Subject: Packing station for mixed cardboard boxes

We fit out order-fulfilment warehouses, and want about 20 packing stations a year. Each makes up flat corrugated boxes, presents them to one packer, lowers each filled box to its contents, tapes it shut and sends it on.

Boxes are ordinary slotted ones, from 178 x 152 x 76 mm to 533 x 381 x 330 mm. They arrive flat, up to 914 x 711 mm and 1 kg each. At least ten sizes must be ready without a changeover. On the largest boxes we want to take at least 100 mm off the height. A filled box weighs up to 25 kg. Every box needs a tracking label on its side. The tape is pressure-sensitive paper, 70 mm wide, on 76 mm cores.

Peaks reach ten boxes a minute. A normal day is 4,000 boxes, 250 days a year, for ten years, in a dry hall full of cardboard dust.

The bay is 6.2 m long and 3.9 m deep, with 3.1 m of headroom. The floor allows 3.2 tonnes. There is a 480 V, 60 Hz three-phase outlet of 16 A, and air at 6 bar. The packer also needs a worktop for a slip printer and a hand tape dispenser, both on 120 V.

People work right beside the station all day, so nobody may reach a moving part. Safety distances must follow ISO 13855.

Parts and shop hours should stay under $150,000 a station. Processes and suppliers are your choice.

---

**What the boxes and the bay demand**

A flat box measures length plus width by height plus width: 533 + 381 = 914 mm by 330 + 381 = 711 mm. Ten boxes a minute leave 6 s each, so forming and closing must run at once, in two cells with the packer between them.

**Twelve stacks in a 6.2 m bay**

| Option | Result |
|---|---|
| One tier of 12 bays | 2 x 3,450 = 6,900 mm; too long |
| Three tiers of four | 560 mm more height puts the hood at 3,327 mm; too high |
| Stacks that move to a fixed picker | 12 x 40 kg = 480 kg to move |
| **Two tiers of six, moving picker** | about 47 kg to move (estimate) |

The bays are 790, 620, 540 and three times 500 mm wide. Only the first takes a 711 mm blank, with 713 mm between its opened guides.

All modules in one line would need 3,788 + 880 + 860 + 866 = 6,394 mm. So the forming cell stands at the magazine's right end and delivers forward onto the packing table. The closing cell stands to the right of the table. The worktops fill the space before the magazine.

**Opening a blank from one side**

Pulling a blank open from both faces needs a second suction unit, set to every size. Instead, the picker holds two neighbouring walls with two jaws, and one jaw swings 90° about the crease between them. A pin there would lie in the board's way, so two arc slots of 100 mm radius run on rollers. Eight 42 N cups hold 336 N against the blank's 10 N.

The front bottom folder is fixed and is every box's datum. The rear one slides 361 mm to suit the length. The long ones hang from the side belts' beams and follow the width. Five wall arms and a hold-down steady the box over the lower tape head. A gate squares it before taping.

**Lowering without trimming**

Trimmed flaps would need more knives and leave waste. We slit the corners, score new creases and let the longer flaps overlap. A 120 mm cut makes a 188 mm flap 308 mm long, still shorter than the 381 mm width. The seam then lies about 120 mm off the middle, so the upper tape head shifts by up to 125 mm.

Each knife carries an angle-shaped anvil. Drawn back inside the corner, it scores the walls over outside creasers.

**Servos where a position varies**

The price aim decides this. Eleven axes need set positions; with the gate, which takes the spare channel, they share six double drives; the tape shifter has its own. Geared motors on inverters run the four side belts. Another 22 movements go between ends, with a middle stop for the long folders, and use air. Servos there would add 11 double drives.

| Axis | Needs | Has |
|---|---|---|
| Travel, 3.44 m at 2 m/s | 47 kg x 10 m/s² = 470 N | 700 N, 1,800 N peak |
| Lift, 900 mm | below 47 x (9.81 + 5) m/s² = 696 N | 700 N, 800 N peak, with brake |
| Reach, 700 mm | below 47 x 6 m/s² = 282 N | 300 N |
| Closing head, 600 mm | 131 kg (estimate) x 9.81 = 1,285 N | 1,800 N, with brake |
| Side belts | 250 N x 0.4 friction = 100 N | 10 N m / 31.5 mm = 317 N each |
| Bottom folders | board-dependent, to be tested | 750 N x 30 mm = 22 N m |
| Top folders, tilt | to be tested | 20 N m |

Travel runs on two 25 mm rails with four carriages. Its mast carries ½ x 47 x 2² = 94 J at full speed; each end absorber takes 150 J. The drive's push adds up to 1,800 N x 25 mm = 45 J, which leaves only 11 J for its inertia. That is to be worked out, and larger absorbers chosen if it is more, before the end stop is tested.

The reach arm is a 100 x 50 x 6 mm tube. At full reach the jaws' hinge line lies 815 mm from the arm's inner screws. Taken as a tube of that length, it bends 0.4 mm per 100 N (FL³/3EI), which the bellows cups take up.

The head's ball screw has a 20 mm lead, so 500 mm/s needs only 1,500 rpm. Its 1.26 m length whirls near 2,500 rpm. Holding the head takes 1,285 N x 20 mm / 2π = 4.1 N m; the brake gives 10 N m.

**Making twenty a year**

Twenty stations can't repay moulds or press tools, so shapes come from sawing, laser cutting, folding and machining.

| Pieces | Material | Process and what it asks |
|---|---|---|
| Three main frames | S235 tube | sawn, jig-drilled, welded, powder coated; equal tubes share one drilling, so some holes stay spare |
| Head's rail pads | S235 flat bar | faced after welding, because welding distorts the frame |
| Most of the skin, cassettes, benches | 304, mostly 2 to 2.5 mm | laser cut, folded; no coat for cartons to scuff |
| Guards, doors | polycarbonate, 6 mm | routed |
| Picker beams, mast, arm, belt beams | 6063-T6 extrusion | sawn, drilled |
| Sleds, sliders, motor plates | mostly 6061-T6 | laser cut, drilled, anodised |
| Nut blocks, bearing housings | 6061-T6 | sawn or turned, bored |
| Bottom folders | 304 | laser-cut cranks and paddles welded to turned hubs |
| Knives | tool steel O1 | laser cut, hardened, ground to 20° |
| Anvils | wear steel, 450 HB | laser cut, then tumbled so that they score without cutting |

Motors, rails, ball screws, cylinders, tape heads, labeller, light curtains and controls are bought.

**Cables that follow moving bodies**

Trunk cables run in a trough under the magazine roof. The picker's chain is fixed near mid-travel, so it spans only half the stroke. A valve island in the forming cell, another on the closing head and a valve block on the picker keep most air hoses short. Leads to the knife beams have enough slack for the full width setting.

**Building and reaching it**

1. Weld and coat the frames, fit 13 feet, level and bolt together.
2. Fit the rear bottom folder on its slide. Fit out the forming deck on trestles and lower it in; add the other folders, arms and hold-down.
3. Mount the picker beams. Peel their shims in 0.05 mm steps until both rails lie in one plane to 0.1 mm, then add mast, arm and jaws. Fit the hold-down's post and shoe, and the gate.
4. Fit the closing deck, then the head, built on a bench.
5. Add cassettes, cabinet, skin, benches and table; run the cables.

Three doors and two low hatches give access. The picker's belts tighten in slots and the side belts with jack screws; those of the hold-down and the gate have no adjuster beyond their clamps.

**Check against the brief**

| Target | Verdict |
|---|---|
| Ten boxes a minute | **Missed.** The planned steps add up to 8.0 s, or 7.5 a minute at most; bringing the next box in and fetching from the far bays take longer still. Some steps are also too short for their drives: the rear folder's 200 mm back takes 0.67 s at 300 mm/s, not 0.4 s. The closed box's 905 mm run out takes 1.0 s at the belts' 0.88 m/s; at half that speed it would take 2.1 s. Whether the upper tape head tapes well at 0.88 m/s is to be tested. Overlapping the steps must save over 2 s, which is to be worked out |
| Box range | Met by the settings: belts 148 to 393 mm apart; creasers close to 173 x 144 mm; head down to 72 mm over the deck. Folding to be tested |
| Ten sizes ready | Met: 12 cassettes, though only two of them take blanks wider than 543 mm |
| 100 mm off the largest boxes | Met by geometry: 120 mm; scoring and folding to be tested |
| 25 kg boxes | Belt drive met by the sum above; grip to be tested |
| Label on the side | **Missed on low boxes.** The pad presses 80 to 160 mm above the deck, so boxes closed below 160 mm get it across the crease or on a flap. The labeller must move past the belts' end, where the whole wall is free, with pad and label under 72 mm high; its place is to be worked out |
| 70 mm tape, 76 mm core | Met: heads take 72 mm, hubs measure 75.8 mm |
| 6.2 x 3.9 x 3.1 m | Met: 5.61 x 3.49 x 2.77 m over buttons, handle and inlet; the exit's tunnel may add 590 mm to the length at most |
| 3.2 t | **Missed by the estimate.** The estimated 2.8 t and 12 stacks of up to 40 kg make 3.28 t, before the added guards and conveyors. The frames must get lighter or the stacks lower; then it is to be weighed |
| 480 V, 16 A; 6 bar | Current to be tested: motors 8.3 kW, 24 V supply 0.5 kW and transformer 1.5 kVA make 10.3 kVA / (√3 x 480 V) = 12.4 A before losses, the drives' power factor and the two added conveyors, if all run at once. Air: forces are reckoned at the full 6 bar; what filter and hoses leave of it is to be measured, and the folders tested at that |
| Worktop and 120 V | Worktop met: two tops, 1,859 and 1,564 mm long and 842 mm deep. The transformer gives 1,500 VA / 120 V = 12.5 A; the draw of printer and dispenser is to be checked against it |
| No moving part within reach | **Missed.** The lower tape reel, its guide roller and the tape feeder's rollers turn in the open under the packing table, the exit shutter slides on the outside of its pane, and the closing cell's belts run while it is open; they need guards: covers for tape and shutter, and a tunnel with a light curtain at the exit. Rolls are changed several times a day, so the tape's cover needs a door with a safety switch, which is to be worked out. A conveyor must take each box out through the tunnel, as the belts let go with the box's rear end still 136 mm inside the shutter |
| ISO 13855 | **Missed at the forming cell:** the hold-down moves about 25 mm behind the curtain, and the standard asks for at least 100 mm. That curtain must move out over the packing table, on a frame that swings with the front door; how far the door then opens before it meets the closing cell's tunnel is to be checked. Short boxes need a conveyor out past the curtain, as the side belts let go of the smallest with only 18 mm of it outside the cell. The rest is to be tested on site. Travel should stop in 0.085 s, which asks for 2,000 x 0.085 = 170 mm; limited reach keeps the jaw 200 mm behind the curtains, but the arm's end is only about 170 mm behind them, with nothing to spare; the magazine's curtains must move out too, as far as the measured stop asks, and the forming cell's side door must be narrowed to swing clear of them. The gaps that this opens round the curtains must be closed, so that no hand gets in behind them |
| Ten years, 10 million boxes | To be tested. The head's nut should last (15 / 1.4 kN)³ million turns, or about 20 million boxes at 1.25 m each |
| Cardboard dust | To be tested: carriages have wipers and the cabinet a filter fan, but the ball screws run bare and need wipers or covers; how often sensors and curtains need cleaning is to be found |
| $150,000 | Not costed; a priced parts list must settle it before release. Air for end-to-end moves, shared pieces and no moulds serve it |

**Trade-offs we accept**

- Untrimmed flaps limit the cut to half the box's width on narrow boxes, and the head closes none below 72 mm. We must still ask you whether lower contents may lie loose.
- Boxes under about 260 mm wide need extra closing steps, which cost time and must fit into the faster cycle.
- Stacks under 371 mm wide, and some wider ones, lie loose between their guides; a laser must find them.
- The knife-width screw turns at 1,800 rpm and whirls near 2,000 rpm, closer than the usual 80%. This stays open: it must slow to 1,600 rpm (267 mm/s) or get thicker.
- Cassettes are loaded across an 842 mm deep bench. The lower tier is almost level with it; the upper one means lifting to 1,410 mm. The benches need braked wheels, so that they roll away and the loader stands at the cassettes. Three screws and the two 120 V leads still tie them to the station; how these part is to be worked out.

The model below doesn't show these changes yet. We won't release it for building before the guards, light curtains, side door, benches and labeller are changed, the two conveyors added and the weight with full stacks brought below 3.2 t. The faster cycle must be proven before you order all twenty.

design.py (build123d, millimetres) builds the pieces and their assembly, and ends with product, the parts list, where each made piece names the folder of its shop programs. Its other words: bodies: what moves as one, the first standing still; joins: how the copies of a body hold; joints: a tree, each at 0 in the pose drawn; stops: copies that meet at the end of a range; loops: pins that close a linkage; couples: gears, screws, belts and cables; cables: drawn only; order: each copy with the way it comes from, and how far; show: about six seconds of the product at work; carries: the load of its use; yearly: how many are made in a year; spec: the ratings, loads, sizes and flows of such a product; drives: what moves each axis; tools: tool points with their payload. Part 1 of 7:

FILE: design.py
"""Packing station for corrugated boxes: two-tier magazine with picker, forming cell, packing table and closing cell.

x runs along the magazine, y to the back; the origin lies under the magazine's front left leg.
Sizes come first, then the pieces, then the order in which they go together. Each screw that is
set there gives the pieces that it passes their clearance holes, and the last one its thread.
"""

import contextlib
import functools
import math
from collections import defaultdict, namedtuple

from build123d import *


def size(span):
    return span[1] - span[0]


def mid(span):
    return (span[0] + span[1]) / 2


def spread(span, count, edge=0):
    """Evenly spaced places in a span, the outer ones an edge distance in."""
    return [span[0] + edge + k * (size(span) - 2 * edge) / (count - 1) for k in range(count)]


def corners(dx, dy, z=0, x=0, y=0):
    return [(x + i * dx / 2, y + j * dy / 2, z) for i in SIDES for j in SIDES]


def square(circle, z=0, x=0, y=0):
    """Four screws on a bolt circle."""
    return corners(circle / math.sqrt(2), circle / math.sqrt(2), z, x, y)


def polar(radius, angle):
    return radius * math.cos(math.radians(angle)), radius * math.sin(math.radians(angle))


def pitch_radius(belt):
    return belt[0] * belt[1] / (2 * math.pi)


# ================================================================ Sizes

X, Y, Z, ORIGIN = Vector(1, 0, 0), Vector(0, 1, 0), Vector(0, 0, 1), Vector(0, 0, 0)
SIDES = (-1, 1)
UP = (Align.CENTER, Align.CENTER, Align.MIN)

# Metric screws: pitch, clearance hole, cap head, button head and its height, key, nut's flats and height
PITCH = {3: 0.5, 4: 0.7, 5: 0.8, 6: 1, 8: 1.25, 10: 1.5, 12: 1.75, 20: 2.5}
CLEARANCE = {3: 3.4, 4: 4.5, 5: 5.5, 6: 6.6, 8: 9, 10: 11, 12: 13.5, 18: 20}
CAP_HEAD = {3: 5.5, 4: 7, 5: 8.5, 6: 10, 8: 13, 10: 16, 12: 18}
BUTTON_HEAD = {4: (7.6, 2.2), 5: (9.5, 2.75), 6: (10.5, 3.3), 8: (14, 4.4)}
KEY = {3: 2.5, 4: 3, 5: 4, 6: 5, 8: 6, 10: 8, 12: 10}
NUT = {4: (7, 3.2), 5: (8, 4.7), 6: (10, 5.2), 8: (13, 6.8), 12: (18, 10.8), 20: (30, 18)}
FLAT_HEAD, HEX_HEAD, STANDARDS = 2.24, {12: 7.5}, {"Cap": "ISO4762", "Button": "ISO7380", "Flat": "ISO10642", "Hex": "ISO4017"}
RUN_OUT = 2.5  # pitches of core hole under a blind thread
LONG_SHEETS = ("Long lower fascia", "Long middle fascia", "Long top fascia", "Long lane floor", "Hood side", "Hood roof", "Former roof", "Exit pane")
WIDE_HOLES = {("Travel rail", 6): 7, ("Head rail", 6): 7, **{(name, 5): 6.5 for name in LONG_SHEETS}}  # long rows of screws need more clearance

# Materials with their finishes
FRAME = ("mild steel S235", "#b4b8bc paint")
DARK = ("mild steel S235", "#34373b paint")
STAINLESS = ("stainless steel 304", "brushed stainless steel")
ALUMINIUM = ("aluminium 6061-T6", "aluminium")
DARK_ANODISED = ("aluminium 6061-T6", "#45484c aluminium")
EXTRUDED = ("aluminium 6063-T6", "aluminium")
GLAZING = ("PC", "clear")
WEAR_STEEL = ("wear steel 450 HB", "blackened steel")

# Levels
LEG_END, ROOF = 95, 2138  # lower and upper end of the posts
DECK = 850  # tier floor, decks and table
TIERS = (DECK, 1410)
HEADER, SEAM, BAND = 1766, 1975, 2040  # lower edges of top fascia, hood and black band
BAND_H = ROOF + 2 - BAND
SKIRT = 80  # lower edge of the cells' panels
SKIN, PANE = 2, 6
TOP_RAIL = ROOF - 20

# Hollow sections: width, height, wall; a wall that is tapped M5 is 5 thick
SQ30, SQ40, SQ50, SQ60 = (30, 30, 3), (40, 40, 5), (50, 50, 5), (60, 60, 5)
FLAT60, TALL60, TALL100, WIDE100, BEAM100, COLUMN = (60, 40, 5), (40, 60, 5), (40, 100, 5), (100, 40, 5), (60, 100, 5), (80, 50, 6)
FOOT_PLATE, FOOT_D, FOOT_STEM = 15, 125, 20

# Magazine
FRONT, BACK = -30, 1190
REAR_POST = BACK - 20
BAYS = (0, 790, 1410, 1950, 2450, 2950, 3450)
POSTS = BAYS[::3]
DIVIDERS = [x for x in BAYS if x not in POSTS]
SPANS = {"long": (POSTS[0] + 30, POSTS[1] - 20), "short": (POSTS[1] + 20, POSTS[2] - 30)}
TIE = (-FRONT, BACK - 40)
CASSETTE_T = 2.5
UNDERSIDE = DECK - CASSETTE_T - BEAM100[1]
ARM_END = 950  # the picker's mast passes behind it
GUSSET = 100
TROUGH_Y, TROUGH_Z, TROUGH_T, TROUGH_X = (390, 740), 2008, 3, (POSTS[0] - 18, POSTS[2] + 20)

# Cabinet and hood
LEFT = -308
CABINET = (LEFT, POSTS[0] - 30)
CABINET_FLOOR = 692
HOOD_TOP, HOOD_KNEE, HOOD_SLOPE = 2767, 1692, 30.5
HOOD_TOE = HOOD_KNEE + (HOOD_TOP - ROOF) / math.tan(math.radians(HOOD_SLOPE))
RAFTER = (HOOD_TOP - ROOF) / math.sin(math.radians(HOOD_SLOPE))

# Cells, over their posts
FORMER_X, FORMER_Y = (3480, 4360), (-900, BACK)
CLOSER_X, CLOSER_Y = (FORMER_X[1], 5226), (-2210, -850)
FORMER_IN = (FORMER_X[0] + 50, FORMER_X[1] - 50)
FORMER_BAY = (FORMER_Y[0] + 50, FRONT)  # between front and middle posts
CLOSER_IN_X, CLOSER_IN_Y = (CLOSER_X[0] + 50, CLOSER_X[1] - 50), (CLOSER_Y[0] + 50, CLOSER_Y[1] - 50)
DECK_T = 8
LEDGE = DECK - DECK_T - 20
LEDGE_END, BEARER_Y, SIDE_TIE = 160, 935, 717
CLOSER_SILL, CLOSER_HEADER, PLINTH = 896, 1735, 350
MULLIONS = (-1930, -1360)
TUNNEL_W, TUNNEL_TOP, TUNNEL_L = 770, 1486, 154
COLUMN_GAP = 560
CLOSER_LEDGES = (CLOSER_IN_Y[0] + 25, mid(CLOSER_Y) - 355, mid(CLOSER_Y) + 355, CLOSER_IN_Y[1] - 25)
REEL_Y, REEL_Z, REEL_ARM_X = -1190, 465, mid(FORMER_X) + 65
WEB_ROLLERS = ((-1020, 250), (FORMER_Y[0] + 25, 540), (FORMER_Y[0] + 58, 400))  # y and z; the tape runs under, over and under them
FEEDER_W, FEEDER_Y, FEEDER_Z, FEEDER_DRIVE_Z = 172, (4, 88), (308, 760), 580  # the tape feeder in the niche; y counts from the cell's front
FORMER_MULLIONS = (-690, -230)

# Profile rails: width, height, screw, counterbore; carriage height, width, length, hole pitch along and across, thread
RAILS = {15: (15, 15, 4, 5.3), 20: (20, 17.5, 5, 8.5), 25: (23, 22, 6, 9)}
CARRIAGES = {15: (28, 34, 61.4, 26, 26, 4), 20: (30, 44, 77.5, 36, 32, 5), 25: (40, 48, 84, 35, 35, 6)}

RAIL_PITCH = 60

# Shafts: key width, key height over the axis, end screw
KEYS, KEY_PLAY = {14: (5, 9, 6), 17: (5, 10.5, 8), 20: (6, 12.5, 8)}, 0.03
WASHERS = {6: (18, 1.6), 8: (24, 2)}

# Toothed belts: thickness inside and outside the pitch line
BELT_IN, BELT_OUT = 0.7, 1.5
BELT_T = BELT_IN + BELT_OUT
CLAMPS, CLAMP_STEP, CLAMP_SCREWS = {8: (66, 45, 15, 5), 5: (60, 35, 8, 4)}, 1.8, 40  # by pitch: length, width, thickness, screw

# End stops
BUFFER, BUFFER_BLOCK = (20, 15), (12, 38, 22)
ABSORBER_D, ABSORBER_PITCH, ABSORBER_TIP, ABSORBER_RISE, ABSORBER_BLOCK = 25, 1.5, 85, 38, (60, 66)

# Crank, cylinder and pivots of the jaw and the bottom folders
CRANK_THROW, CRANK_T = 30, 10  # the crank pin moves this far to each side
CYLINDER_L, CYLINDER_W = 160, 52  # pin to pin when drawn in, and across the barrel
FORK, FORK_T = 71, 4  # inside width and wall of what carries the pivots
PIVOT_D, PIVOT_PLAY = 10, 0.2
HUB_D, HUB_L, BUSH_D = 20, 65.7, 12
CLEVIS_SLOT, CLEVIS_CHEEK, PIVOT_THREAD = 10.4, 5.6, 13

# Picker. Its sizes count from the tilt axis in x and from the cups' lips in z
PICK_X, PICK_Y, PICK_Z = 3870, 400, 1100  # where it stands
FIRST_PICK = mid(BAYS[:2]) + 35  # off the first bay's middle, so that the reach motor stays clear of the travel motor over the absorber's stroke
TRAVEL, LIFT, REACH = (FIRST_PICK - PICK_X, 0), (-245, 655), (-350, 350)
PICKER_BEAM, SHIM, PICKER_BEAM_X = (38, 80), (36, 60, 2), (POSTS[0] - 18, FORMER_X[1])
BEAM_CELL, BEAM_CELL_GAP = (28, 18), 50
BEAM_FACE = TIE[1] - SHIM[2] - PICKER_BEAM[0]
TRAVEL_Z, TRAVEL_RAIL = (850, 2040), (215, 4175)
TRAVEL_BLOCKS, SLED_X, SLED_T = (-95, 225), (-165, 255), 12
SLED_FACE = BEAM_FACE - CARRIAGES[25][0] - SLED_T
TRAVEL_BELT, LIFT_BELT, REACH_BELT = (8, 50, 20), (8, 24, 20), (5, 24, 16)  # pitch, teeth, width
TRAVEL_PULLEYS, TRAVEL_PULLEY_Z, DRIVE_PLATE_T, RETURN_PLATE_T = (85, 4260), 1920, 12, 8
TONGUE_Z = TRAVEL_PULLEY_Z + pitch_radius(TRAVEL_BELT) + BELT_OUT
MAST, MAST_X, MAST_Z = (90, 80, 8, 2), 137, (815, 2085)
MAST_SCREW_PITCH, MAST_SCREW_END = 29, 10  # a square of eight screws on each sled; the lowest row's distance from the mast's end
LIFT_RAILS, LIFT_RAIL_Z, LIFT_BLOCKS = (989, 1034), (925, 2003), (112, 205)
ARM, ARM_Y, ARM_Z = (100, 50, 6, 2), (140, 1028), 222
LIFT_PLATE_T, LIFT_CLAMP_Z = 12, 124
LIFT_PULLEY_X, LIFT_PULLEY_Z = ARM[0] / 2 - BELT_OUT - pitch_radius(LIFT_BELT), (865, 2045)
LIFT_STAND, LIFT_STAND_GAP, LIFT_STAND_RISE = 32, 104, 10
REACH_RAIL_GAP, REACH_RAIL_Y, REACH_PULLEYS = 56, (231, 999), (160, 975)
REACH_STAND, MOTOR_PLATE_T = 44, 10
RETURN_SCREWS, REACH_SCREWS = spread((-55, 50), 4), (50, 76)  # in the slots that tighten the belts
VALVE_BLOCK, VALVE_BLOCK_AT, EJECTOR_X = (36, 84, 36), (-150, 204), -68
CHAIN_BRACKET_T, TOW_X, TOW_Z = 5, -145, 2049
SLIDER_Y, SLIDER_T, SLIDER_BLOCK = (137, 250), 12, 215  # y counts from the jaw's hinge
SLIDER_TOP = ARM_Z - ARM[1] / 2 - CARRIAGES[15][0]
RISER_H = ARM_Z - pitch_radius(REACH_BELT) - BELT_OUT - SLIDER_TOP
TILT_Z, HANGER_Y, TILT_HUB_Y = 70, (167, 177), (140, 165)
JAW_TILT = 45  # slant of the jaw's cylinder; the jaw turns about the blank's crease, in the plane of the lips
SECTOR_R, SECTOR_W, SECTOR_T, SECTOR_PLAY, FOLLOWER_D, FOLLOWERS = 100, 32, 6, 0.5, 16, (108, 140)  # its arc slots, and the angles of their rollers
SWING_JAW_W = FORK + 2 * (FORK_T + SECTOR_PLAY)
JAW_PIN = polar(CRANK_THROW * math.sqrt(2), JAW_TILT + 45)
JAW_PIVOT = tuple(a + b for a, b in zip(JAW_PIN, polar(CYLINDER_L, JAW_TILT)))
MANIFOLD_Y, MANIFOLD_Z, GALLERY_Z = (32, 116), (36, 54), 47
CUP_GAP, CUP_ROWS, PORT_DEPTH, CUP_PORT = 42, (45, 95), 8.5, 11
STEADY_X, STEADY_Y = -250, (-45, 195)  # two more cups carry the far half of a wide blank, and let go before it is tilted
G1_8, G1_8_PITCH = 9.73, 0.907  # pipe thread G1/8

# Boxes: the largest and the smallest
BOX, SMALL_BOX, BOARD = (533, 381, 330), (178, 152, 76), 4
WIDTH_STROKE = (BOX[1] - SMALL_BOX[1]) / 2

# Opposed ball screws of the centrings and the knives
SCREW_HALF, SCREW_LEAD, NUT_AT, NUT_CIRCLE = 270, 10, 214.5, 38
SLIDE_T, NUT_RISE = 12, 34
SEAT_6001, SEAT_7004, JOURNAL = 27.98, 41.98, 12.01  # N7 seats of the ball bearings, and the m5 journal of a 6001
SLIDING_SEAT, SLIDING_JOURNAL = 28, 11.99  # H7 and g6, for the ring that doesn't turn
SCREW_RISE = CARRIAGES[15][0] + SLIDE_T + NUT_RISE
SMALL_PINCH, LARGE_PINCH, COLLAR_PINCH, COUPLING_HUBS = (3, 10.5), (4, 14), (5, 17.5), (5.5, 26.5)  # screws of clamping hubs
HOUSING_L, HOUSING_W, END_BLOCK_L, NUT_BLOCK_L = 60, 60, 20, 30

# Side belts; x runs with the boxes and counts from the drive pulleys
PULLEY_R, PULLEY_Z, SIDE_BELT_T, SIDE_BELT_Z = 30, (3, 59), 3, 7
RIM_R, RIM_T, LOW_BEARING = 32, 3.5, 8  # the pulleys' rims and the covers keep the belt's edges, and stay behind its face
TAKE_UP, TAKE_UP_L, TAKE_UP_SCREWS, JACK_BLOCK, COVER_END = 10, 100, (75, 16), (16, 40, 11), 175  # each way; places count from the return pulley
BELT_Y = BOX[1] / 2 + PULLEY_R + SIDE_BELT_T
BELT_CENTRES = {"Forming": 1040, "Closing": 650}
BELT_BEAM, BELT_BEAM_Z, BELT_COVER_T = (2 * PULLEY_R, 50, 5, 2), 35, 6  # the beam backs the belt
CENTRING = (-6, WIDTH_STROKE + 2)  # room for the largest box to come in, and a squeeze on the smallest
CROSS_RAILS, SHORT_RAIL_L, CENTRING_X, BELT_POSTS = (-110, -590), 538, -520, (-160, -460)
SLIDE_TOP = -DECK_T - CARRIAGES[15][0]
FORMER_DRIVE_Y, CLOSER_DRIVE_X = -740, 5100

# Bottom folders; x counts inward from the hinge. Each hinge keeps its distance from the box's wall at every size
FRONT_WALL, FOLDER_OUT = 133, 34  # y of the wall that every box is set down on; the hinges stand outside the walls
PADDLE_ROOT, PADDLE_T, PADDLE_TOP, PADDLE_RIB = 14, 3, 32, 100
PADDLES = {"Short": (105, 50), "Long": (105, 165)}  # reach and width
HALF_SHUT = 60  # the long folders wait here, and hold the short flaps, while the short folders swing out
BRACKET_X, BRACKET_TOP, BRACKET_H = (-204, 12), PADDLE_TOP - DECK_T - WASHERS[6][1], 70
FOLDER_PIVOT = (-CRANK_THROW - CYLINDER_L, -CRANK_THROW)
LONG_FOLDER_Y, FOLDER_BLOCK = FRONT_WALL + SMALL_BOX[0] / 2, (36, 60)
REAR_FOLDER, REAR_HINGE = (SMALL_BOX[0] - BOX[0], 6), FRONT_WALL + BOX[0] + FOLDER_OUT
WELL_Y, WELL_W, WELL_NOTCH = (FRONT_WALL - FOLDER_OUT + BRACKET_X[1], REAR_HINGE + REAR_FOLDER[1] - BRACKET_X[1]), 436, (68, 516)
SPINE_Z, FOLDER_SCREW_Y, FOLDER_SLIDER, FOLDER_SLIDER_X = 495, 626, (100, FORK + 2 * FORK_T), -110  # the screw stays under the longest flaps
SPINE_TOP = SPINE_Z + BEAM100[1] / 2

# Tape heads; z counts from the face that the box runs on
TAPE_W, TAPE_HEAD_X = 70, -305
TAPE_PLATE, TAPE_PLATE_T, TAPE_GAP, TAPE_BAR = (350, 150), 3, 82, 20
TAPE_PIVOT, TAPE_ARM, TAPE_TAIL, TAPE_ANGLES = (135, -45), 105, 18, (47, 14.5)
ROLLER_D, PIN_D, TAPE_ENTRY = 36, 8, (-125, -128)  # the tape comes in round a roller there
REEL_D, ROLL_D, SPINDLE_L, TAPE_CORE, CORE_PLAY = 490, 175, 85, 76.2, 0.4  # the 3 inch core of tape rolls
REEL_HUB_Z, PAD_SQUEEZE = (6.5, SPINDLE_L - 5), 0.4

# Hold-down of the forming cell
HOLD_Y, HOLD_Z, HOLD_RANGE = -812, 1320, (-120, 270)
HOLD_COLUMNS, HOLD_BELTS, HOLD_BLOCKS = 280, 205, 170  # each from the middle
HOLD_TOP, HOLD_IDLER_Z, BUSH_RISE = ROOF - 40 - SLIDE_T, DECK + 35, 26
HOLD_BELT_Y = BUSH_RISE - BELT_OUT - pitch_radius(REACH_BELT)
HOLD_PLATE, HOLD_PLATE_T, HOLD_BAR_H, BUSH_Z, BUSH_GAP = (140, 520), 5, 80, (6, 73), 200
HOLD_POST_Z, BUSH_SCREWS = (-210, 380), (27, (15, 65))  # the post's ends; the bushes' screws, aside and up
HOLD_HEAD, HOLD_HEAD_Z, HOLD_HEAD_T, MOTOR_NOTCH = (550, 200), (45, 460), 3, (100, 85)  # width and depth; the notch passes the motor

# Squaring gate behind the hold-down; its plate's sizes count from the lower carriage
MAST_AT, SQUARING_Z, SQUARING_RANGE, SQUARING_BLOCKS = (3606, -315), 1100, (-100, 430), (0, 100)
SQUARING_Y = MAST_AT[1] + MAST[0] / 2 + CARRIAGES[20][0] + SLIDE_T  # the face that the box runs against
SQUARING_BELT_X, SQUARING_BELT_Y = MAST_AT[0] - MAST[1] / 2 - 24, SQUARING_Y + BELT_OUT + pitch_radius(REACH_BELT)
MAST_FEET = [(MAST_AT[0] + s * 20.5, MAST_AT[1] - MAST[0] / 2 - 10) for s in SIDES]

WALL_ARMS, WALL_ARM_LEAN = ((-470, -640), (-640, -470, 20)), 45
COVER_TOP = BELT_BEAM_Z + BELT_BEAM[1] / 2 + BELT_COVER_T

# Labeller; its sizes count from the printer's face, on the deck under the tamp
LABELLER_AT, TAMP_Z, TAMP_NOSE, TAMP_RODS, TAMP_STROKE = (4262, -180), 120, -122, 28, 135

# Box guide of the closing cell; x counts from the drive pulley, y from the front belt's middle
BOX_GUIDE_X, BOX_GUIDE_Y, BOX_GUIDE_T, GUIDE_SKIRT = (-640, 115), (-275, 31), 3, 55
GUIDE_BAR_Y, GUIDE_BAR_T, GUIDE_BAR_X, GUIDE_BAR_STEPS = -255, 20, -385, ((-255, 35), (-35, 60), (20, 42), (110, 70))  # where each step ends, and its height
GUIDE_PINS, GUIDE_PIN_D, GUIDE_PIN_L, GUIDE_PIN_FOOT = (-362, -282), 16, 124, 20

DECK_WAY = (316, -112)  # holes for cables in the forming deck: to each side of the middle, and y

HEAD_Z, HEAD_STROKE = 1522, 600
WALLS, WALL_STROKES = (292.5, 330), (206, 258)  # the creasers' edges along and across; they come in to 2.5 and 4 inside the smallest box
ENTRY_TUBE_X, EXIT_TUBE_X, SIDE_TUBE_Y = -360, 408, -490
HEAD_TUBE, HEAD_END_TUBE, HEAD_FRAME_Z = (60, 100, 5), (40, 100, 5), 210
PAD_W, NARROW_PAD_W, PAD_T, PAD_STOCK = 50, 25, 10, 12  # the rails' pads are milled in one plane after welding
HEAD_RAIL_Z, HEAD_BLOCKS, HEAD_PAD_L = (951, 1829), (73, 263), 948
BACK_PLATE_T, BACK_PLATE_X, BACK_PLATE_Z = 12, (-392, 430), (28, 308)
BACK_PLATE_Y = size(CLOSER_IN_Y) / 2 - CARRIAGES[25][0] - BACK_PLATE_T - 2 * PAD_T
HEAD_TUBE_L = BACK_PLATE_Y - SIDE_TUBE_Y + HEAD_TUBE[0] / 2
HEAD_SCREW_Y, NUT_PLATE_Z, HEAD_SCREW_Z = 520, 198, (DECK - DECK_T, ROOF - 35)
NUT_PLATE_T, TOP_PLATE_T, HEAD_COUPLING_HUBS, HEAD_PINCH = 15, 20, (9, 41), (5, 14)
HEAD_LEAD, HEAD_MOTOR_W, HEAD_MOTOR_L, HEAD_MOTOR_EAR = 20, 100, 240, 10
HEAD_PILOT, HEAD_BOLT_CIRCLE, HEAD_SHAFT = 95, 115, (19, 40)  # IEC 60072 flange FF115 and its shaft end
LIFT_HOUSING_D, LIFT_HOUSING_L, LIFT_FLANGE_D, LIFT_FLANGE_L = 110, 95, 140, 35  # the flange lies under the deck's rear ledge
WIDTH_HALF, WIDTH_PAD_Y, WIDTH_RAIL_Z = 445, (-470, 510), HEAD_FRAME_Z + HEAD_TUBE[1] / 2 + PAD_T
KNIFE_BEAM_OUT, KNIFE_BEAM_W, WIDTH_NUT_IN, LENGTH_NUT_AT = 80, 62, 45, 238
KNIFE_BEAM_Y, KNIFE_BEAM_Z = WALLS[1] + KNIFE_BEAM_OUT, WIDTH_RAIL_Z + CARRIAGES[15][0]

# Each corner's post and knife; x and y count outward from the box's corner, the knife's sizes along its diagonal
CORNER_X, CORNER_Y, KNIFE_BLOCK = (3, 33), (-4, 46), (83, 47)
KNIFE_BLOCK_Z = KNIFE_BEAM_Z + 2 * SLIDE_T + CARRIAGES[15][0]
KNIFE_CYLINDER, KNIFE_CYLINDER_W, KNIFE_CYLINDER_Z, KNIFE_RODS, KNIFE_STROKE = (62, 126), 22, (12, 72), 22, 25
CORNER_Z = (KNIFE_CYLINDER_Z[1] + SLIDE_T, KNIFE_BLOCK_Z + KNIFE_BLOCK[1])
HOLDER_L, HOLDER_Z, BLADE_T, BEVEL = (28, 52), (18, 62), 2, 20
KNIFE_EDGE, KNIFE_TOP, KNIFE_SCREWS, KNIFE_SCREW_Z = ((14.5, 31), (52, 18)), 44, (34, 46), (34, 56)  # the lower screws hold the knife, the upper ones the stem

# Anvils: an angle on each knife slide, which lies inside the box's corner, behind the creasers; neighbours pass each other on two levels
ANVIL_LEGS, ANVIL_EDGES, ANVIL_T, ANVIL_Z = (150, 125), (0.5, 9.5), 2.5, (11, 14)  # drawn back, its edges stand so far outside the walls
ANVIL_ROOT_R, STEM_X, STEM_ARM_Z = 3, (2, 13), (47.5, 68)

# Shroud before the knives: its ends, its sill, and the windows between its plates
SHROUD_X, SHROUD_SILL, SHROUD_WINDOWS = (-390, 200), 35, ((-330, -92), (27, 127))

# Top folders: they open upward, about hinges that stand outside the wall and above the face
ACTUATOR_W, ACTUATOR_L, FLAP_SEAT, FLAP_PLATE_T = 88, 83, (4, 24), 8
FLAP_HINGE, FLAP_PADDLE, FLAP_PADDLE_T = (54, 53), (72, 129), 4
FLAP_PADDLES = {"Top": (-43, 97), "End": (-25, 25)}  # along the hinge, back from the actuator's face
LONG_FACE_X, FLAP_HELD = 27, 15  # the long folders wait at this angle, and hold the short flaps, while the short folders swing up
CREASER_T, CREASER_W, LONG_CREASER, SHORT_CREASER = 3, (25, 60), (262, 4), (2, 345)  # half length and height; span from the corner

# The upper tape head stands lifted, so that flaps to 310 long can be folded under it; sizes with it lowered
# A box is lowered by up to DEEPEST_CUT, a good third of the largest. Its flaps grow by the cut and overlap, the rear one on top:
# the seam then lies before the middle by the depth of the cut, and the shifter sets the tape head over it.
DEEPEST_CUT = 120
TAPE_LIFT, UPPER_HEAD_X, TOP_REEL, CARRIER_T, CARRIER_FOOT = 360, 110, (-160, 130), 4, (170, 222)
SHIFTER_X, SHIFTER_L, SHIFTER_CARRIAGE_L, TAPE_SHIFT = 215, 206, 60, DEEPEST_CUT + 5  # its base, its lengths and its stroke
SHIFTER_WEB_Y, SHIFTER_BRACKET, SHIFTER_BRACKET_T = -26, (60, 74), 6  # the bracket's height and flanges
LIFTER_Y, LIFTER_Z = 10, 176
LIFTER_X = EXIT_TUBE_X - HEAD_END_TUBE[0] / 2
FLAP, FLAP_GAP, FLAP_LEANS, FLAP_ROOTS = 188, 8, (7, 43), (324, 328)  # the box's short and long flaps

# Cassettes and their guides
CASSETTE_Y = (TIE[0] + 1, ARM_END + 5)
GUIDE_SETTINGS, GUIDE_AT = (6, 32), 26  # from the side of its post: least and most, and as set; the first bay is wide open, for a 711 blank
GUIDE_L, GUIDE_H, GUIDE_RIB, TONGUE, GUIDE_TONGUE_Z, LEVER_IN = 56, 345, 20, 51, (4, 64), 12
CURTAIN_L, GATE_L, CURTAIN_X = 358, 560, (POSTS[0] + 8, POSTS[2] + 5)
GATE_Z = DECK + 20 + GATE_L / 2
PEG_X, PEG_Y, PEG_Z, PEG_D, PEG_T, PEG_BRACKET = 1310, -125, 1335, 70, 5, (174, 120, 140)
PEG_ROLLS, FIRST_ROLL, ROLL_PITCH, SPARE_ROLL_W = 5, 134, 71, 50
HOLDER_X, HOLDER_TOP, HOLDER_Y, HOLDER_ROD = (1475, 1728), 1547, -8, 20

# Benches, and what hangs under them
BENCH_TUBE, BENCH_TOP, APRON = (50, 50, 3), 845, 82
BENCH_LEGS, BENCH_Y = (-45, 1785, 3320), (-845, FRONT - SKIN - 65)
BENCH_RAIL_Z, STRETCHER_Z = BENCH_TOP - SKIN - 25, 110
BENCH_DEPTH = (BENCH_Y[0] - 29, FRONT - 2)
SHELF_X, SHELF_Y, SHELF_Z, SHELVES = (1935, 2365), (-700, -210), (134, 835), (154, 350, 557)
HOOP_X, HOOP_Y, HOOP_Z, HOOP_WIRE, HOOP_R = (1314, 1480), -700, 650, 10, 20
BENCH_RIBS = (620, HOOP_X[0] - HOOP_WIRE / 2 - 25, SHELF_X[0] + SKIN + 25, SHELF_X[1] - SKIN - 25, 2890)
BIN_Y, BIN_Z, BIN_FOOT, BIN_MOUTH = (-500, -215), (260, BENCH_RAIL_Z - 25), 2690, 2880
PRINTER_AT, DISPENSER_AT = (2048, -390), (1640, -375)
DISPENSER_W, DISPENSER_SIDE, DISPENSER_BACK, LEVER_HUB, LEVER_GRIP = 120, 40, 215, (150, 210), (-70, 175)
CARTONS, CARTON_H = (321, 276, 226), 154  # as they stand on the shelves; the top one is a large carton, turned

# Packing table and operator panel
TABLE_X, TABLE_Y, TABLE_RAIL_Z = (3500, FORMER_X[1]), (CLOSER_Y[0], FORMER_Y[0] - SKIN), DECK - SKIN - 15
PANEL, PANEL_AT, PANEL_TURN, PANEL_TILT = (355, 460, 105), (4090, -1690, 1990), 50, 10
PANEL_ARM_Z, ELBOW_H, PANEL_SWING, SWIVEL_STOP_R = BAND + BAND_H / 2, 90, 70, 25
TUNNEL_R, FEELER, FEELER_Z, FEELER_SWING = 28, (155, 215, 45), TUNNEL_TOP - 45, 75  # the tunnel's corners, inside; the feeler and its hinge

# Cabinet
MOUNTING_Y, MOUNTING_Z, MOUNTING_T = (TIE[0] + 1, TIE[1] - 1), (UNDERSIDE + 2, ROOF - 2), 5
LEAD_Y, LEAD_Z = (120, 150), UNDERSIDE - 22  # the 120 V leads leave through the apron
VENT_SLOTS, VENT_PITCH, VENT_OFF = 14, 16, 300

# Skin
BAND_STOCK = ("steel DC01", "black paint")
FASCIA_LIP, MID_FASCIA = 15, 202
NAME_END, NAME_SLANT = 370, 100
ISOLATOR_Z, INLET_Z, INLET_D = 1500, 800, 50
NICHE_W, NICHE_Z = 270, (305, 765)
EXIT_W, EXIT_TOP = 420, 1400
ENTRY_W, ENTRY_TOP = 690, 1440
DOOR_GAP, ARMATURE_T = 3, 6
DOOR_STILE, STILE_IN, HANDLE_GAP, LOCK_RISE = (30, 820, 15), 50, 440, 180  # the lock stands within the handle's length
SILL_SEAM, HEADER_SEAM, SEAM_SCREW = DECK - 25, HEADER + 20, 12  # a fixed pane shares a rail's face with the sheet next to it
LINER_Z = (LEG_END, DECK - 52)  # the panels that lie inside the frames
HATCHES = {"Former": ((-645, -275), (160, 700)), "Closer": ((-1315, -945), (160, 700))}  # y and z
HATCH_LAP, LATCH_IN, LATCH_D, LATCH_Z = 15, 40, 22, 260
SHUTTER, SHUTTER_STROKE, SHUTTER_OFF, SHUTTER_GUIDE_L = (490, 570), 560, 4, 860
RODLESS = {16: (26, 26, 70, 60), 25: (40, 37, 80, 70)}  # by bore: width, height, carriage's length, and both end caps
LOW_GUARD_Y, LANE_FLOOR_Y = (FRONT + 22, BACK), (CASSETTE_Y[1] + 3, BACK)
HINGE_L, HINGE_T, HINGE_PIN = 56, 6, 7  # length, leaf, and the pin's height over the post
MAGAZINE_X = (POSTS[0] - 30, FORMER_X[0])
BAND_JOINT = POSTS[1]
FORMER_DOOR_Z, CLOSER_DOOR_Z = (DECK, HEADER), (CLOSER_SILL, CLOSER_HEADER)

# Cable ways
TRUNK_Y, TRUNK_Z, TRUNK_D, TRUNK_OFF, LANE = (425, 700, 509), 2032, 60, 82, 12  # in the trough, and across from cell to cell
WIRING_X, UNDER_DECK, PANEL_CABLE_Z, AIR_HOLE, AIR_HOLE_D = -250, 680, 2068, (-470, 755), 20
CHAIN_X, CHAIN_Y, ANCHOR = 2000, (550, 705), (30, 40, 34)  # the travel chain's fixed end, at half the stroke, and its two runs
LIFT_CHAIN_X, LIFT_CHAIN_Y, LIFT_CHAIN_Z = (-100, -210), 1037, 1000
OVER_LIP_Z, OVER_MOTOR = TRUNK_Z + 10, 37  # the picker's leads clear the trough's lip, and lie low on the reach motor to pass under the upper tier
HEAD_CHAIN_X, HEAD_CHAIN_Y, HEAD_CHAIN_Z, ISLAND_X = (130, 280), 505, 1250, -190
GATE_LEAD_Z, SHUTTER_HOSE_Z, EARTH_Z = 740, 760, 600


# ---------------------------------------------------------------- Features that many pieces share

def tube(section, length):
    """A sawn hollow section (width, height, wall) along z; an extruded one gives its small corner radius too."""
    w, h, wall, *corner = section
    with BuildPart() as part:
        with BuildSketch():
            if corner:
                RectangleRounded(w, h, corner[0])
                Rectangle(w - 2 * wall, h - 2 * wall, mode=Mode.SUBTRACT)
            else:
                RectangleRounded(w, h, 1.5 * wall)
                RectangleRounded(w - 2 * wall, h - 2 * wall, 0.5 * wall, mode=Mode.SUBTRACT)
        extrude(amount=length)
    return part.part


def plate(w, h, t, corner=3):
    with BuildPart() as part:
        with BuildSketch():
            RectangleRounded(w, h, corner)
        extrude(amount=t)
    return part.part


def outline(points, t, corner=3, holes=(), slots=()):
    """A flat piece cut to an outline, with rounded corners, plain holes (x, y, diameter) and slots (x, y, travel, angle)."""
    with BuildPart() as part:
        with BuildSketch() as sketch:
            Polygon(*points, align=None)
            fillet(sketch.vertices(), corner)
            for x, y, d in holes:
                with Locations((x, y)):
                    Circle(d / 2, mode=Mode.SUBTRACT)
            for x, y, travel, angle in slots:
                with Locations((x, y)):
                    SlotCenterToCenter(travel, t + 1, rotation=angle, mode=Mode.SUBTRACT)
        extrude(amount=t, dir=Z)
    return part.part


def oblong(xs, ys):
    return [(xs[0], ys[0]), (xs[1], ys[0]), (xs[1], ys[1]), (xs[0], ys[1])]


def bend_radius(t):
    return t if t < 3 else 1.5 * t


def flange(a, b, height, t, way=-1, radius=None):
    """Folds a square flange, down or up, onto the edge a to b of a sheet that lies on z = 0 to its left."""
    a, b, r = Vector(a), Vector(b), radius or bend_radius(t)
    along = (b - a).normalized()
    out = along.cross(Z)
    with BuildSketch(Plane(a + Z * t / 2, x_dir=out, z_dir=out.cross(Z * way))) as profile:
        with BuildLine():
            RadiusArc((0, -t / 2), (r + t, r + t / 2), -(r + t))
            Polyline((r + t, r + t / 2), (r + t, height - t / 2), (r, height - t / 2), (r, r + t / 2))
            RadiusArc((r, r + t / 2), (0, t / 2), r)
            Line((0, t / 2), (0, -t / 2))
        make_face()
    extrude(profile.sketch, amount=(b - a).length, dir=along)


def pan(w, h, t, left=0, right=0, low=0, top=0, way=-1, radius=None):
    """A sheet of outer size w x h about the origin, with flanges of the given heights."""
    inset = (radius or bend_radius(t)) + t
    x0, x1 = -w / 2 + inset * bool(left), w / 2 - inset * bool(right)
    y0, y1 = -h / 2 + inset * bool(low), h / 2 - inset * bool(top)
    with BuildPart() as part:
        with BuildSketch():
            Polygon((x0, y0), (x1, y0), (x1, y1), (x0, y1), align=None)
        extrude(amount=t)
        for height, a, b in ((low, (x0, y0), (x1, y0)), (right, (x1, y0), (x1, y1)), (top, (x1, y1), (x0, y1)), (left, (x0, y1), (x0, y0))):
            if height:
                flange(a, b, height, t, way, radius)
    return part.part


def block(xs, ys, zs, mode=Mode.ADD):
    with Locations((mid(xs), mid(ys), mid(zs))):
        Box(size(xs), size(ys), size(zs), mode=mode)


def boss(d, length, at=ORIGIN, along=Z, mode=Mode.ADD):
    with Locations(Plane(at, z_dir=along)):
        Cylinder(d / 2, length, align=UP, mode=mode)


def bore(d, depth, at=ORIGIN, along=Z):
    boss(d, depth, at, along, Mode.SUBTRACT)


def turned(*points):
    """Revolves an outline of (radius, z) points about z."""
    with BuildSketch(Plane.XZ) as profile:
        Polygon(*points, align=None)
    revolve(profile.sketch, Axis.Z)


def sleeve(outside, inside, length, edge=0.5):
    with BuildPart() as part:
        Cylinder(outside / 2, length, align=UP)
        if inside:
            Hole(inside / 2)
        if edge:
            chamfer(part.edges().filter_by(GeomType.CIRCLE), edge)
    return part.part


# ---------------------------------------------------------------- Pieces and their screw holes

PIECES = {}
HOLES = defaultdict(dict)
Bore = namedtuple("Bore", "mouth way d depth through pitch countersink drilled", defaults=(True, 0, 0, 0))


def screw_holes(name, blank):
    """The holes that the screws ask of a piece, wall by wall."""
    box, found = blank.bounding_box(), []
    for head, way, d, length, sink, tapped, flush in HOLES[name].values():
        ends = head - way * sink, head + way * length
        if any(max(e) < low - 0.01 or min(e) > high + 0.01 for e, low, high in zip(zip(*ends), box.min, box.max)):
            continue
        walls = sorted({round((p - head).dot(way), 3) for p, _ in blank.find_intersection_points(Axis(head, way))})
        for a, b in zip(walls[::2], walls[1::2]):
            mouth = head + way * a
            if sink and -sink - 0.01 <= a < 0:
                found.append(Bore(mouth, way, CAP_HEAD[d] + 1, min(b, 0) - a, through=b < 0.01))
            if b < 0.01 or a > length - 0.01:
                continue
            if not tapped:
                found.append(Bore(mouth, way, WIDE_HOLES.get((name, d), CLEARANCE[d]), b - a, countersink=flush * (FLAT_HEAD * d + 0.2)))
            elif b < length + 4.5 * PITCH[d] + 0.3 * d + 2:
                found.append(Bore(mouth, way, d, b - a, pitch=PITCH[d]))
            else:
                found.append(Bore(mouth, way, d, length + 2 * PITCH[d] - a, through=False, pitch=PITCH[d]))
    return found


def cutters(hole):
    """A blind thread has its core drilled on, to a point."""
    yield Solid.make_cylinder(hole.d / 2, hole.depth + 0.5 + 0.5 * hole.through, Plane(hole.mouth - hole.way * 0.5, z_dir=hole.way))
    if hole.countersink:
        yield Solid.make_cone(hole.countersink / 2, 0, hole.countersink / 2, Plane(hole.mouth, z_dir=hole.way))
    if hole.pitch and not hole.through:
        core, end = (hole.d - hole.pitch) / 2, hole.mouth + hole.way * hole.depth
        yield Solid.make_cylinder(core, RUN_OUT * hole.pitch, Plane(end, z_dir=hole.way))
        yield Solid.make_cone(core, 0, 0.6 * core, Plane(end + hole.way * RUN_OUT * hole.pitch, z_dir=hole.way))


def piece(entry):
    """Lists a make_ function in the product, under its own name, and adds its screw holes as the last feature."""
    def listed(build):
        name = build.__name__.removeprefix("make_").replace("_", " ").capitalize()
        PIECES[name] = entry if "bought" in entry else {"folder": build.__name__.removeprefix("make_"), **entry}

        @functools.cache
        def make():
            make.blank = build()
            make.holes = screw_holes(name, make.blank)
            with BuildPart() as part:
                add(make.blank)
                if make.holes:
                    add([solid for hole in make.holes for solid in cutters(hole)], mode=Mode.SUBTRACT)
            if "bought" in entry:
                for hole in (hole for hole in make.holes if hole.pitch):
                    entry.setdefault("threads", []).append({"male": False, "d": hole.d, "pitch": hole.pitch, "from": hole.mouth, "to": hole.mouth + hole.way * hole.depth})
            return part.part
        make.name = name
        return make
    return listed


def made(stock, **more):
    return piece({"material": stock[0], "finish": stock[1], **more})


def bought(unit, finish, grams, material="steel", **more):
    return piece({"bought": unit, "material": material, "finish": finish, "grams": grams, **more})


def make_cap_screw(d, length):
    with BuildPart() as screw:
        turned((0, -length), (d / 2 - 0.5, -length), (d / 2, 0.5 - length), (d / 2, 0), (CAP_HEAD[d] / 2, 0), (CAP_HEAD[d] / 2, d), (0, d))
        with BuildSketch(Plane.XY.offset(d)):
            RegularPolygon(KEY[d] / 2, 6, major_radius=False)
        extrude(amount=-0.55 * d, mode=Mode.SUBTRACT)
    return screw.part


def make_button_screw(d, length):
    across, high = BUTTON_HEAD[d]
    with BuildPart() as screw:
        with BuildSketch(Plane.XZ):
            with BuildLine():
                Polyline((0.4 * d, high), (0, high), (0, -length), (d / 2, -length), (d / 2, 0), (across / 2, 0), (across / 2, 0.15 * high))
                RadiusArc((across / 2, 0.15 * high), (0.4 * d, high), -0.6 * across)
            make_face()
        revolve(axis=Axis.Z)
        with BuildSketch(Plane.XY.offset(high)):
            RegularPolygon(0.3 * d, 6, major_radius=False)
        extrude(amount=-0.6 * high, mode=Mode.SUBTRACT)
    return screw.part


def make_flat_screw(d, length):
    r = FLAT_HEAD * d / 2
    with BuildPart() as screw:
        turned((0, -length), (d / 2 - 0.5, -length), (d / 2, 0.5 - length), (d / 2, d / 2 - r), (r, 0), (0, 0))
        with BuildSketch():
            RegularPolygon(0.3 * d, 6, major_radius=False)
        extrude(amount=-0.4 * d, mode=Mode.SUBTRACT)
    return screw.part


def make_hex_screw(d, length):
    with BuildPart() as screw:
        with BuildSketch():
            RegularPolygon(NUT[d][0] / 2, 6, major_radius=False)
        extrude(amount=HEX_HEAD[d])
        turned((0, -length), (d / 2 - 0.5, -length), (d / 2, 0.5 - length), (d / 2, 0), (0, 0))
    return screw.part


def make_nut(d):
    with BuildPart() as nut:
        with BuildSketch():
            RegularPolygon(NUT[d][0] / 2, 6, major_radius=False)
            Circle(d / 2, mode=Mode.SUBTRACT)
        extrude(amount=NUT[d][1])
    return nut.part


# ---------------------------------------------------------------- Feet

@made(FRAME)
def make_foot_plate():
    """It bridges two walls of either leg."""
    with BuildPart() as part:
        add(plate(SQ50[0], FLAT60[1], FOOT_PLATE, 3))
        Hole(FOOT_STEM / 2)  # tapped M20
    return part.part


@bought("levelling foot M20 x 90, base 125, 1500 kg", "black plastic", 620, threads=[{"male": True, "d": FOOT_STEM, "pitch": 2.5, "from": [0, 0, 55], "to": [0, 0, 145]}])
def make_levelling_foot():
    with BuildPart() as foot:
        turned((0, 0), (FOOT_D / 2, 0), (FOOT_D / 2, 12), (18, 42), (FOOT_STEM / 2, 42), (FOOT_STEM / 2, 145), (0, 145))
        with BuildSketch(Plane.XY.offset(44)):
            RegularPolygon(12, 6, major_radius=False)
        extrude(amount=11)
    return foot.part


# ---------------------------------------------------------------- Magazine frame

@made(FRAME)
def make_front_leg():
    return tube(SQ60, ROOF - LEG_END)


@made(FRAME)
def make_middle_leg():
    return tube(TALL60, ROOF - LEG_END)


@made(FRAME)
def make_end_post():
    return tube(SQ60, ROOF - UNDERSIDE)


@made(FRAME)
def make_rear_leg():
    return tube(FLAT60, ROOF - LEG_END)


@made(FRAME)
def make_rear_middle_leg():
    return tube(SQ40, ROOF - LEG_END)


@made(FRAME)
def make_rear_end_post():
    return tube(FLAT60, ROOF - UNDERSIDE)


@made(FRAME)
def make_long_tier_beam():
    return tube(BEAM100, size(SPANS["long"]))


@made(FRAME)
def make_short_tier_beam():
    return tube(BEAM100, size(SPANS["short"]))


@made(FRAME)
def make_long_beam():
    return tube(FLAT60, size(SPANS["long"]))


@made(FRAME)
def make_short_beam():
    return tube(FLAT60, size(SPANS["short"]))


@made(FRAME)
def make_long_roof_rail():
    return tube(SQ40, size(SPANS["long"]))


@made(FRAME)
def make_short_roof_rail():
    return tube(SQ40, size(SPANS["short"]))


@made(FRAME)
def make_magazine_tie():
    return tube(SQ40, size(TIE))


@made(FRAME)
def make_lower_divider():
    return tube(FLAT60, size(TIERS) - BEAM100[1])


@made(FRAME)
def make_upper_divider():
    return tube(FLAT60, HEADER + 2 - TIERS[1] + CASSETTE_T)


@made(FRAME)
def make_rear_divider():
    return tube(WIDE100, ROOF - 40 - UNDERSIDE - TALL60[1])


@made(FRAME)
def make_tier_arm():
    return tube(SQ40, ARM_END - TIE[0])


@made(FRAME)
def make_gusset():
    with BuildPart() as gusset:
        with BuildSketch():
            Polygon((8, 0), (0, -8), (0, -GUSSET), (10, -GUSSET), (GUSSET, -10), (GUSSET, 0), align=None)
        extrude(amount=6)
    return gusset.part


@made(FRAME)
def make_cable_trough():
    """Two of them, welded end to end, hang from the roof ties by their front walls."""
    return pan(size(TROUGH_X) / 2, size(TROUGH_Y), TROUGH_T, low=ROOF - 40 - TROUGH_Z, top=20, way=1)


# ---------------------------------------------------------------- Cabinet and hood frame

@made(FRAME)
def make_cabinet_post():
    return tube(SQ40, HOOD_TOP - CABINET_FLOOR)


@made(FRAME)
def make_cabinet_stub():
    return tube(SQ40, size(CABINET) - 40)

@made(FRAME)
def make_cabinet_rail():
    return tube(SQ40, BACK - FRONT - 80)


@made(FRAME)
def make_hood_post():
    return tube(FLAT60, HOOD_TOP - ROOF)


@made(FRAME)
def make_hood_rafter():
    """Cut plumb at the hood post and level at the roof rail; z runs down the slope from the ridge."""
    with BuildPart() as rafter:
        with Locations((0, -20, 0)):
            add(tube(SQ40, RAFTER))
        split(bisect_by=Plane(ORIGIN, z_dir=(0, *polar(1, 90 - HOOD_SLOPE))))
        split(bisect_by=Plane((0, 0, RAFTER), z_dir=(0, *polar(1, -HOOD_SLOPE))))
    return rafter.part


# ---------------------------------------------------------------- Forming cell frame

@made(FRAME)
def make_former_front_post():
    return tube(SQ50, ROOF - LEG_END)


@made(FRAME)
def make_corner_upright():
    return tube(SQ50, ROOF - LEG_END)


@made(FRAME)
def make_former_sill():
    return tube(SQ50, size(FORMER_IN))


@made(FRAME)
def make_former_side_sill():
    return tube(SQ50, size(FORMER_BAY))


@made(FRAME)
def make_former_side_rail():
    return tube(SQ40, size(FORMER_BAY))


@made(FRAME)
def make_former_side_tie():
    return tube(SQ50, TIE[1] - FRONT - 50)


@made(FRAME)
def make_former_rear_rail():
    return tube(SQ40, size(FORMER_X) - 120)


@made(FRAME)
def make_former_ledge():
    return tube(SQ40, LEDGE_END - FORMER_BAY[0])


@made(FRAME)
def make_stile():
    return tube(SQ50, HEADER - DECK)


@made(FRAME)
def make_reel_hanger():
    return tube(SQ40, DECK - DECK_T - 50 - REEL_Z + 20)


@made(FRAME)
def make_roller_hanger():
    return tube(SQ40, REEL_Z - WEB_ROLLERS[0][1])


@made(FRAME)
def make_deck_bearer():
    return tube(TALL100, size(FORMER_X))


@made(FRAME)
def make_folder_spine():
    return tube(BEAM100, TIE[1] - FRONT - 50)


# ---------------------------------------------------------------- Closing cell frame

@made(FRAME)
def make_closer_front_post():
    return tube(SQ50, ROOF - LEG_END)


@made(FRAME)
def make_closer_cross_sill():
    return tube(SQ50, size(CLOSER_IN_X))


@made(FRAME)
def make_closer_cross_rail():
    return tube(SQ40, size(CLOSER_IN_X))


@made(FRAME)
def make_portal_column():
    return tube(COLUMN, ROOF - LEG_END - 100)


@made(FRAME)
def make_closer_side_sill():
    return tube(SQ50, size(CLOSER_IN_Y))


@made(FRAME)
def make_closer_side_rail():
    return tube(SQ40, size(CLOSER_IN_Y))


@made(FRAME)
def make_mullion():
    return tube(SQ50, DECK - LEG_END - 100)


# ---------------------------------------------------------------- Rails, motors, belts and cylinders that the axes share

def profile_rail(number, length, play=0):
    w, h = RAILS[number][0] / 2 + play, RAILS[number][1]
    with BuildPart() as rail:
        with BuildSketch(Plane.YZ):
            Polygon((0, -play), (w, -play), (w, 0.45 * h), (w - 2, 0.6 * h), (w, 0.8 * h), (w, h + play), (0, h + play), align=None)
            mirror(about=Plane.YZ)
        extrude(amount=length / 2, both=True)
    return rail.part


def rail_carriage(number):
    high, wide, long = CARRIAGES[number][:3]
    with BuildPart() as carriage:
        block((-0.34 * long, 0.34 * long), (-wide / 2, wide / 2), (5, high))
        block((-long / 2, long / 2), (0.5 - wide / 2, wide / 2 - 0.5), (5, high - 1))  # end caps with wipers
        add(profile_rail(number, long, 0.15), mode=Mode.SUBTRACT)
    return carriage.part


def rail_unit(number, grams):
    return bought(f"profile rail and carriage {number}, standard, cut to length", "ground steel", grams, "bearing steel")


@rail_unit(15, 180)
def make_carriage_15():
    return rail_carriage(15)


@rail_unit(20, 300)
def make_carriage_20():
    return rail_carriage(20)


@rail_unit(25, 510)
def make_carriage_25():
    return rail_carriage(25)


def servo_body(flange_w, length, z=0):
    """Motor with its encoder cap and cable socket, from z toward -z."""
    with BuildSketch(Plane.XY.offset(z)) as body:
        Rectangle(flange_w, flange_w)
        chamfer(body.vertices(), flange_w / 14)
    extrude(body.sketch, amount=22 - length)
    boss(0.85 * flange_w, 22, (0, 0, z - length))
    boss(16, flange_w / 2 + 12, (0, 0, z - length + 32), X)


def gear_servo(flange_w, gear_l, motor_l, pilot, shaft):
    """Planetary gearbox and servo as one case; the output flange lies on z = 0."""
    with BuildPart() as case:
        boss(flange_w, gear_l, (0, 0, -gear_l))
        boss(pilot, 3)
        servo_body(flange_w, motor_l, -gear_l)
        bore(shaft + 3.2, 33, (0, 0, -30))
    return case.part


def keyed_shaft(d, seat):
    """An output shaft with a shoulder and a key; seat: where its hub lies along z."""
    r, key = (d - KEY_PLAY) / 2, KEYS[d][0] - KEY_PLAY
    with BuildPart() as shaft:
        turned((0, -29.8), (d / 2 + 1.5, -29.8), (d / 2 + 1.5, seat[0]), (r, seat[0]), (r, seat[1] - 1), (r - 0.5, seat[1] - 0.5), (0, seat[1] - 0.5))
        block((d / 2 - 1, KEYS[d][1]), (-key / 2, key / 2), (seat[0] + 2, seat[1] - 3))
    return shaft.part


def keyed_bore(d, length):
    bore(d, length)
    block((0, KEYS[d][1] + 0.3), (-KEYS[d][0] / 2, KEYS[d][0] / 2), (0, length), Mode.SUBTRACT)


def toothed_pulley(belt, hole, keyed=True):
    """belt: pitch, the pulleys' teeth, width. The pulley is 4 wider than the belt."""
    r, wide = pitch_radius(belt) - BELT_IN, belt[2] + 4
    with BuildPart() as pulley:
        turned((0, 0), (r + 4, 0), (r + 4, 1.5), (r, 1.5), (r, wide - 1.5), (r + 4, wide - 1.5), (r + 4, wide), (0, wide))
        with BuildSketch(Plane.XY.offset(1.5)):
            with PolarLocations(r, belt[1]):
                Rectangle(0.7 * belt[0], 0.5 * belt[0])
        extrude(amount=wide - 3, mode=Mode.SUBTRACT)
        keyed_bore(hole, wide) if keyed else bore(hole + 0.1, wide)
    return pulley.part


def loop(radius, centres, t, width, z=2):
    with BuildPart() as belt:
        with BuildSketch(Plane.XY.offset(z)):
            with Locations((centres / 2, 0)):
                SlotCenterToCenter(centres, 2 * (radius + t))
                SlotCenterToCenter(centres, 2 * radius, mode=Mode.SUBTRACT)
        extrude(amount=width)
    return belt.part


def toothed_belt(belt, centres):
    return loop(pitch_radius(belt) - BELT_IN + 0.05, centres, BELT_T - 0.15, belt[2])


def idler_core(d, belt, stand):
    """The inner sleeve of an idler's two ball bearings; it stands off from what it is screwed to."""
    with BuildPart() as core:
        turned((0, -stand), (d / 2 + 2, -stand), (d / 2 + 2, -0.2), (d / 2, -0.2), (d / 2, belt[2] + 4.2), (d / 2 + 2, belt[2] + 4.2), (d / 2 + 2, belt[2] + 5), (0, belt[2] + 5))
    return core.part


def belt_clamp(belt):
    """Its grooves take the belt's teeth; its lands, lower than the belt's back is thick, take the screws."""
    long, wide, t, _ = CLAMPS[belt[0]]
    with BuildPart() as clamp:
        Box(long, wide, t, align=UP)
        Box(long, belt[2] + 1, CLAMP_STEP, align=UP, mode=Mode.SUBTRACT)
        with GridLocations(belt[0], 1, long // belt[0], 1):
            Box(0.6 * belt[0], belt[2] + 1, CLAMP_STEP + 0.4 * belt[0], align=UP, mode=Mode.SUBTRACT)
    return clamp.part


@bought("large washer ISO 7093 M6", "stainless steel", 3)
def make_washer_6():
    return sleeve(WASHERS[6][0], 6.4, WASHERS[6][1], 0)


@bought("large washer ISO 7093 M8", "stainless steel", 6)
def make_washer_8():
    return sleeve(WASHERS[8][0], 8.4, WASHERS[8][1], 0)


AIR_CYLINDER = "compact air cylinder 40 x 60 with rod clevis, rear eye and reed switches, 750 N at 6 bar"


@bought(AIR_CYLINDER, "aluminium", 620, "aluminium")
def make_cylinder_barrel():
    with BuildPart() as barrel:
        with BuildSketch(Plane.XY.offset(12)):
            RectangleRounded(CYLINDER_W, CYLINDER_W, 6)
        extrude(amount=100)
        block((-10, 10), (0.3 - FORK / 2, FORK / 2 - 0.3), (-10, 12))
        bore(PIVOT_D + PIVOT_PLAY, FORK, (0, -FORK / 2, 0), Y)
        bore(12.2, 92, (0, 0, 20))
    return barrel.part


@bought(AIR_CYLINDER, "bright steel", 170)
def make_cylinder_rod():
    """The origin is the clevis pin."""
    half = CLEVIS_SLOT / 2 + CLEVIS_CHEEK
    with BuildPart() as rod:
        with BuildSketch(Plane.XZ):
            Circle(10)
            Rectangle(20, 42, align=(Align.CENTER, Align.MAX))
        extrude(amount=half, both=True)
        block((-10, 10), (-CLEVIS_SLOT / 2, CLEVIS_SLOT / 2), (-34, 10), Mode.SUBTRACT)
        boss(12, 90, (0, 0, -132))
        bore(PIVOT_D + 0.05, half, ORIGIN, Y)
        bore(8, half, ORIGIN, -Y)
    return rod.part


PIECES["Cylinder rod"]["threads"] = [{"male": False, "d": 8, "pitch": 1.25, "from": [0, -CLEVIS_SLOT / 2, 0], "to": [0, -CLEVIS_SLOT / 2 - CLEVIS_CHEEK, 0]}]


def shoulder_screw(length):
    with BuildPart() as screw:
        turned((0, 7), (8, 7), (8, 0), (PIVOT_D / 2 - 0.02, 0), (PIVOT_D / 2 - 0.02, -length), (4, -length), (4, -length - PIVOT_THREAD), (0, -length - PIVOT_THREAD))
        with BuildSketch(Plane.XY.offset(7)):
            RegularPolygon(2.5, 6, major_radius=False)
        extrude(amount=-4, mode=Mode.SUBTRACT)
    return screw.part


def shoulder_unit(length, grams):
    return bought(f"shoulder screw, shank 10 f9 x {length}, thread M8 x {PIVOT_THREAD}, 12.9", "blackened steel", grams, threads=[{"male": True, "d": 8, "pitch": 1.25, "from": [0, 0, -length], "to": [0, 0, -length - PIVOT_THREAD]}])


@shoulder_unit(FORK + FORK_T, 60)
def make_pivot_screw():
    return shoulder_screw(FORK + FORK_T)


@shoulder_unit(16, 24)
def make_clevis_screw():
    return shoulder_screw(CLEVIS_SLOT + CLEVIS_CHEEK)


@bought("flanged polymer bush 10 x 12 x 12", "grey plastic", 1, "acetal (POM)")
def make_bush():
    with BuildPart() as bush:
        turned((5.03, -10), (BUSH_D / 2 + 0.02, -10), (BUSH_D / 2 + 0.02, 0), (9, 0), (9, 2.3), (5.03, 2.3))
    return bush.part


@made(STAINLESS)
def make_hub():
    return sleeve(HUB_D, BUSH_D, HUB_L)


def rodless_profile(number, length, play=0):
    """The barrel's section, with a guide groove in each side; it lies along x on z = 0."""
    w, h = RODLESS[number][0] / 2 + play, RODLESS[number][1]
    with BuildPart() as profile:
        with BuildSketch(Plane.YZ):
            Polygon((0, -play), (w, -play), (w, 0.6 * h), (w - 3, 0.72 * h), (w, 0.84 * h), (w, h + play), (0, h + play), align=None)
            mirror(about=Plane.YZ)
        extrude(amount=length / 2, both=True)
    return profile.part


def rodless_barrel(number, stroke):
    w, h, long, caps = RODLESS[number]
    with BuildPart() as barrel:
        add(rodless_profile(number, stroke + long + 1))
        with GridLocations(stroke + long + 0.5 + caps / 2, 1, 2, 1):
            Box(caps / 2 - 0.5, w, h, align=UP)
    return barrel.part


def rodless_carriage(number, long=None):
    (w, h, *_), long = RODLESS[number], long or RODLESS[number][2]
    with BuildPart() as carriage:
        block((-long / 2, long / 2), (-w / 2 - 6, w / 2 + 6), (0.5 * h, h + 10))
        add(rodless_profile(number, long, 0.15), mode=Mode.SUBTRACT)
    return carriage.part


# ---------------------------------------------------------------- Picker: travel

@made(EXTRUDED)
def make_picker_beam():
    """Two cells beside a solid spine that takes the rail's screws."""
    with BuildPart() as beam:
        with BuildSketch():
            Rectangle(*PICKER_BEAM)
            with GridLocations(1, BEAM_CELL_GAP, 1, 2):
                Rectangle(*BEAM_CELL, mode=Mode.SUBTRACT)
        extrude(amount=size(PICKER_BEAM_X))
    return beam.part
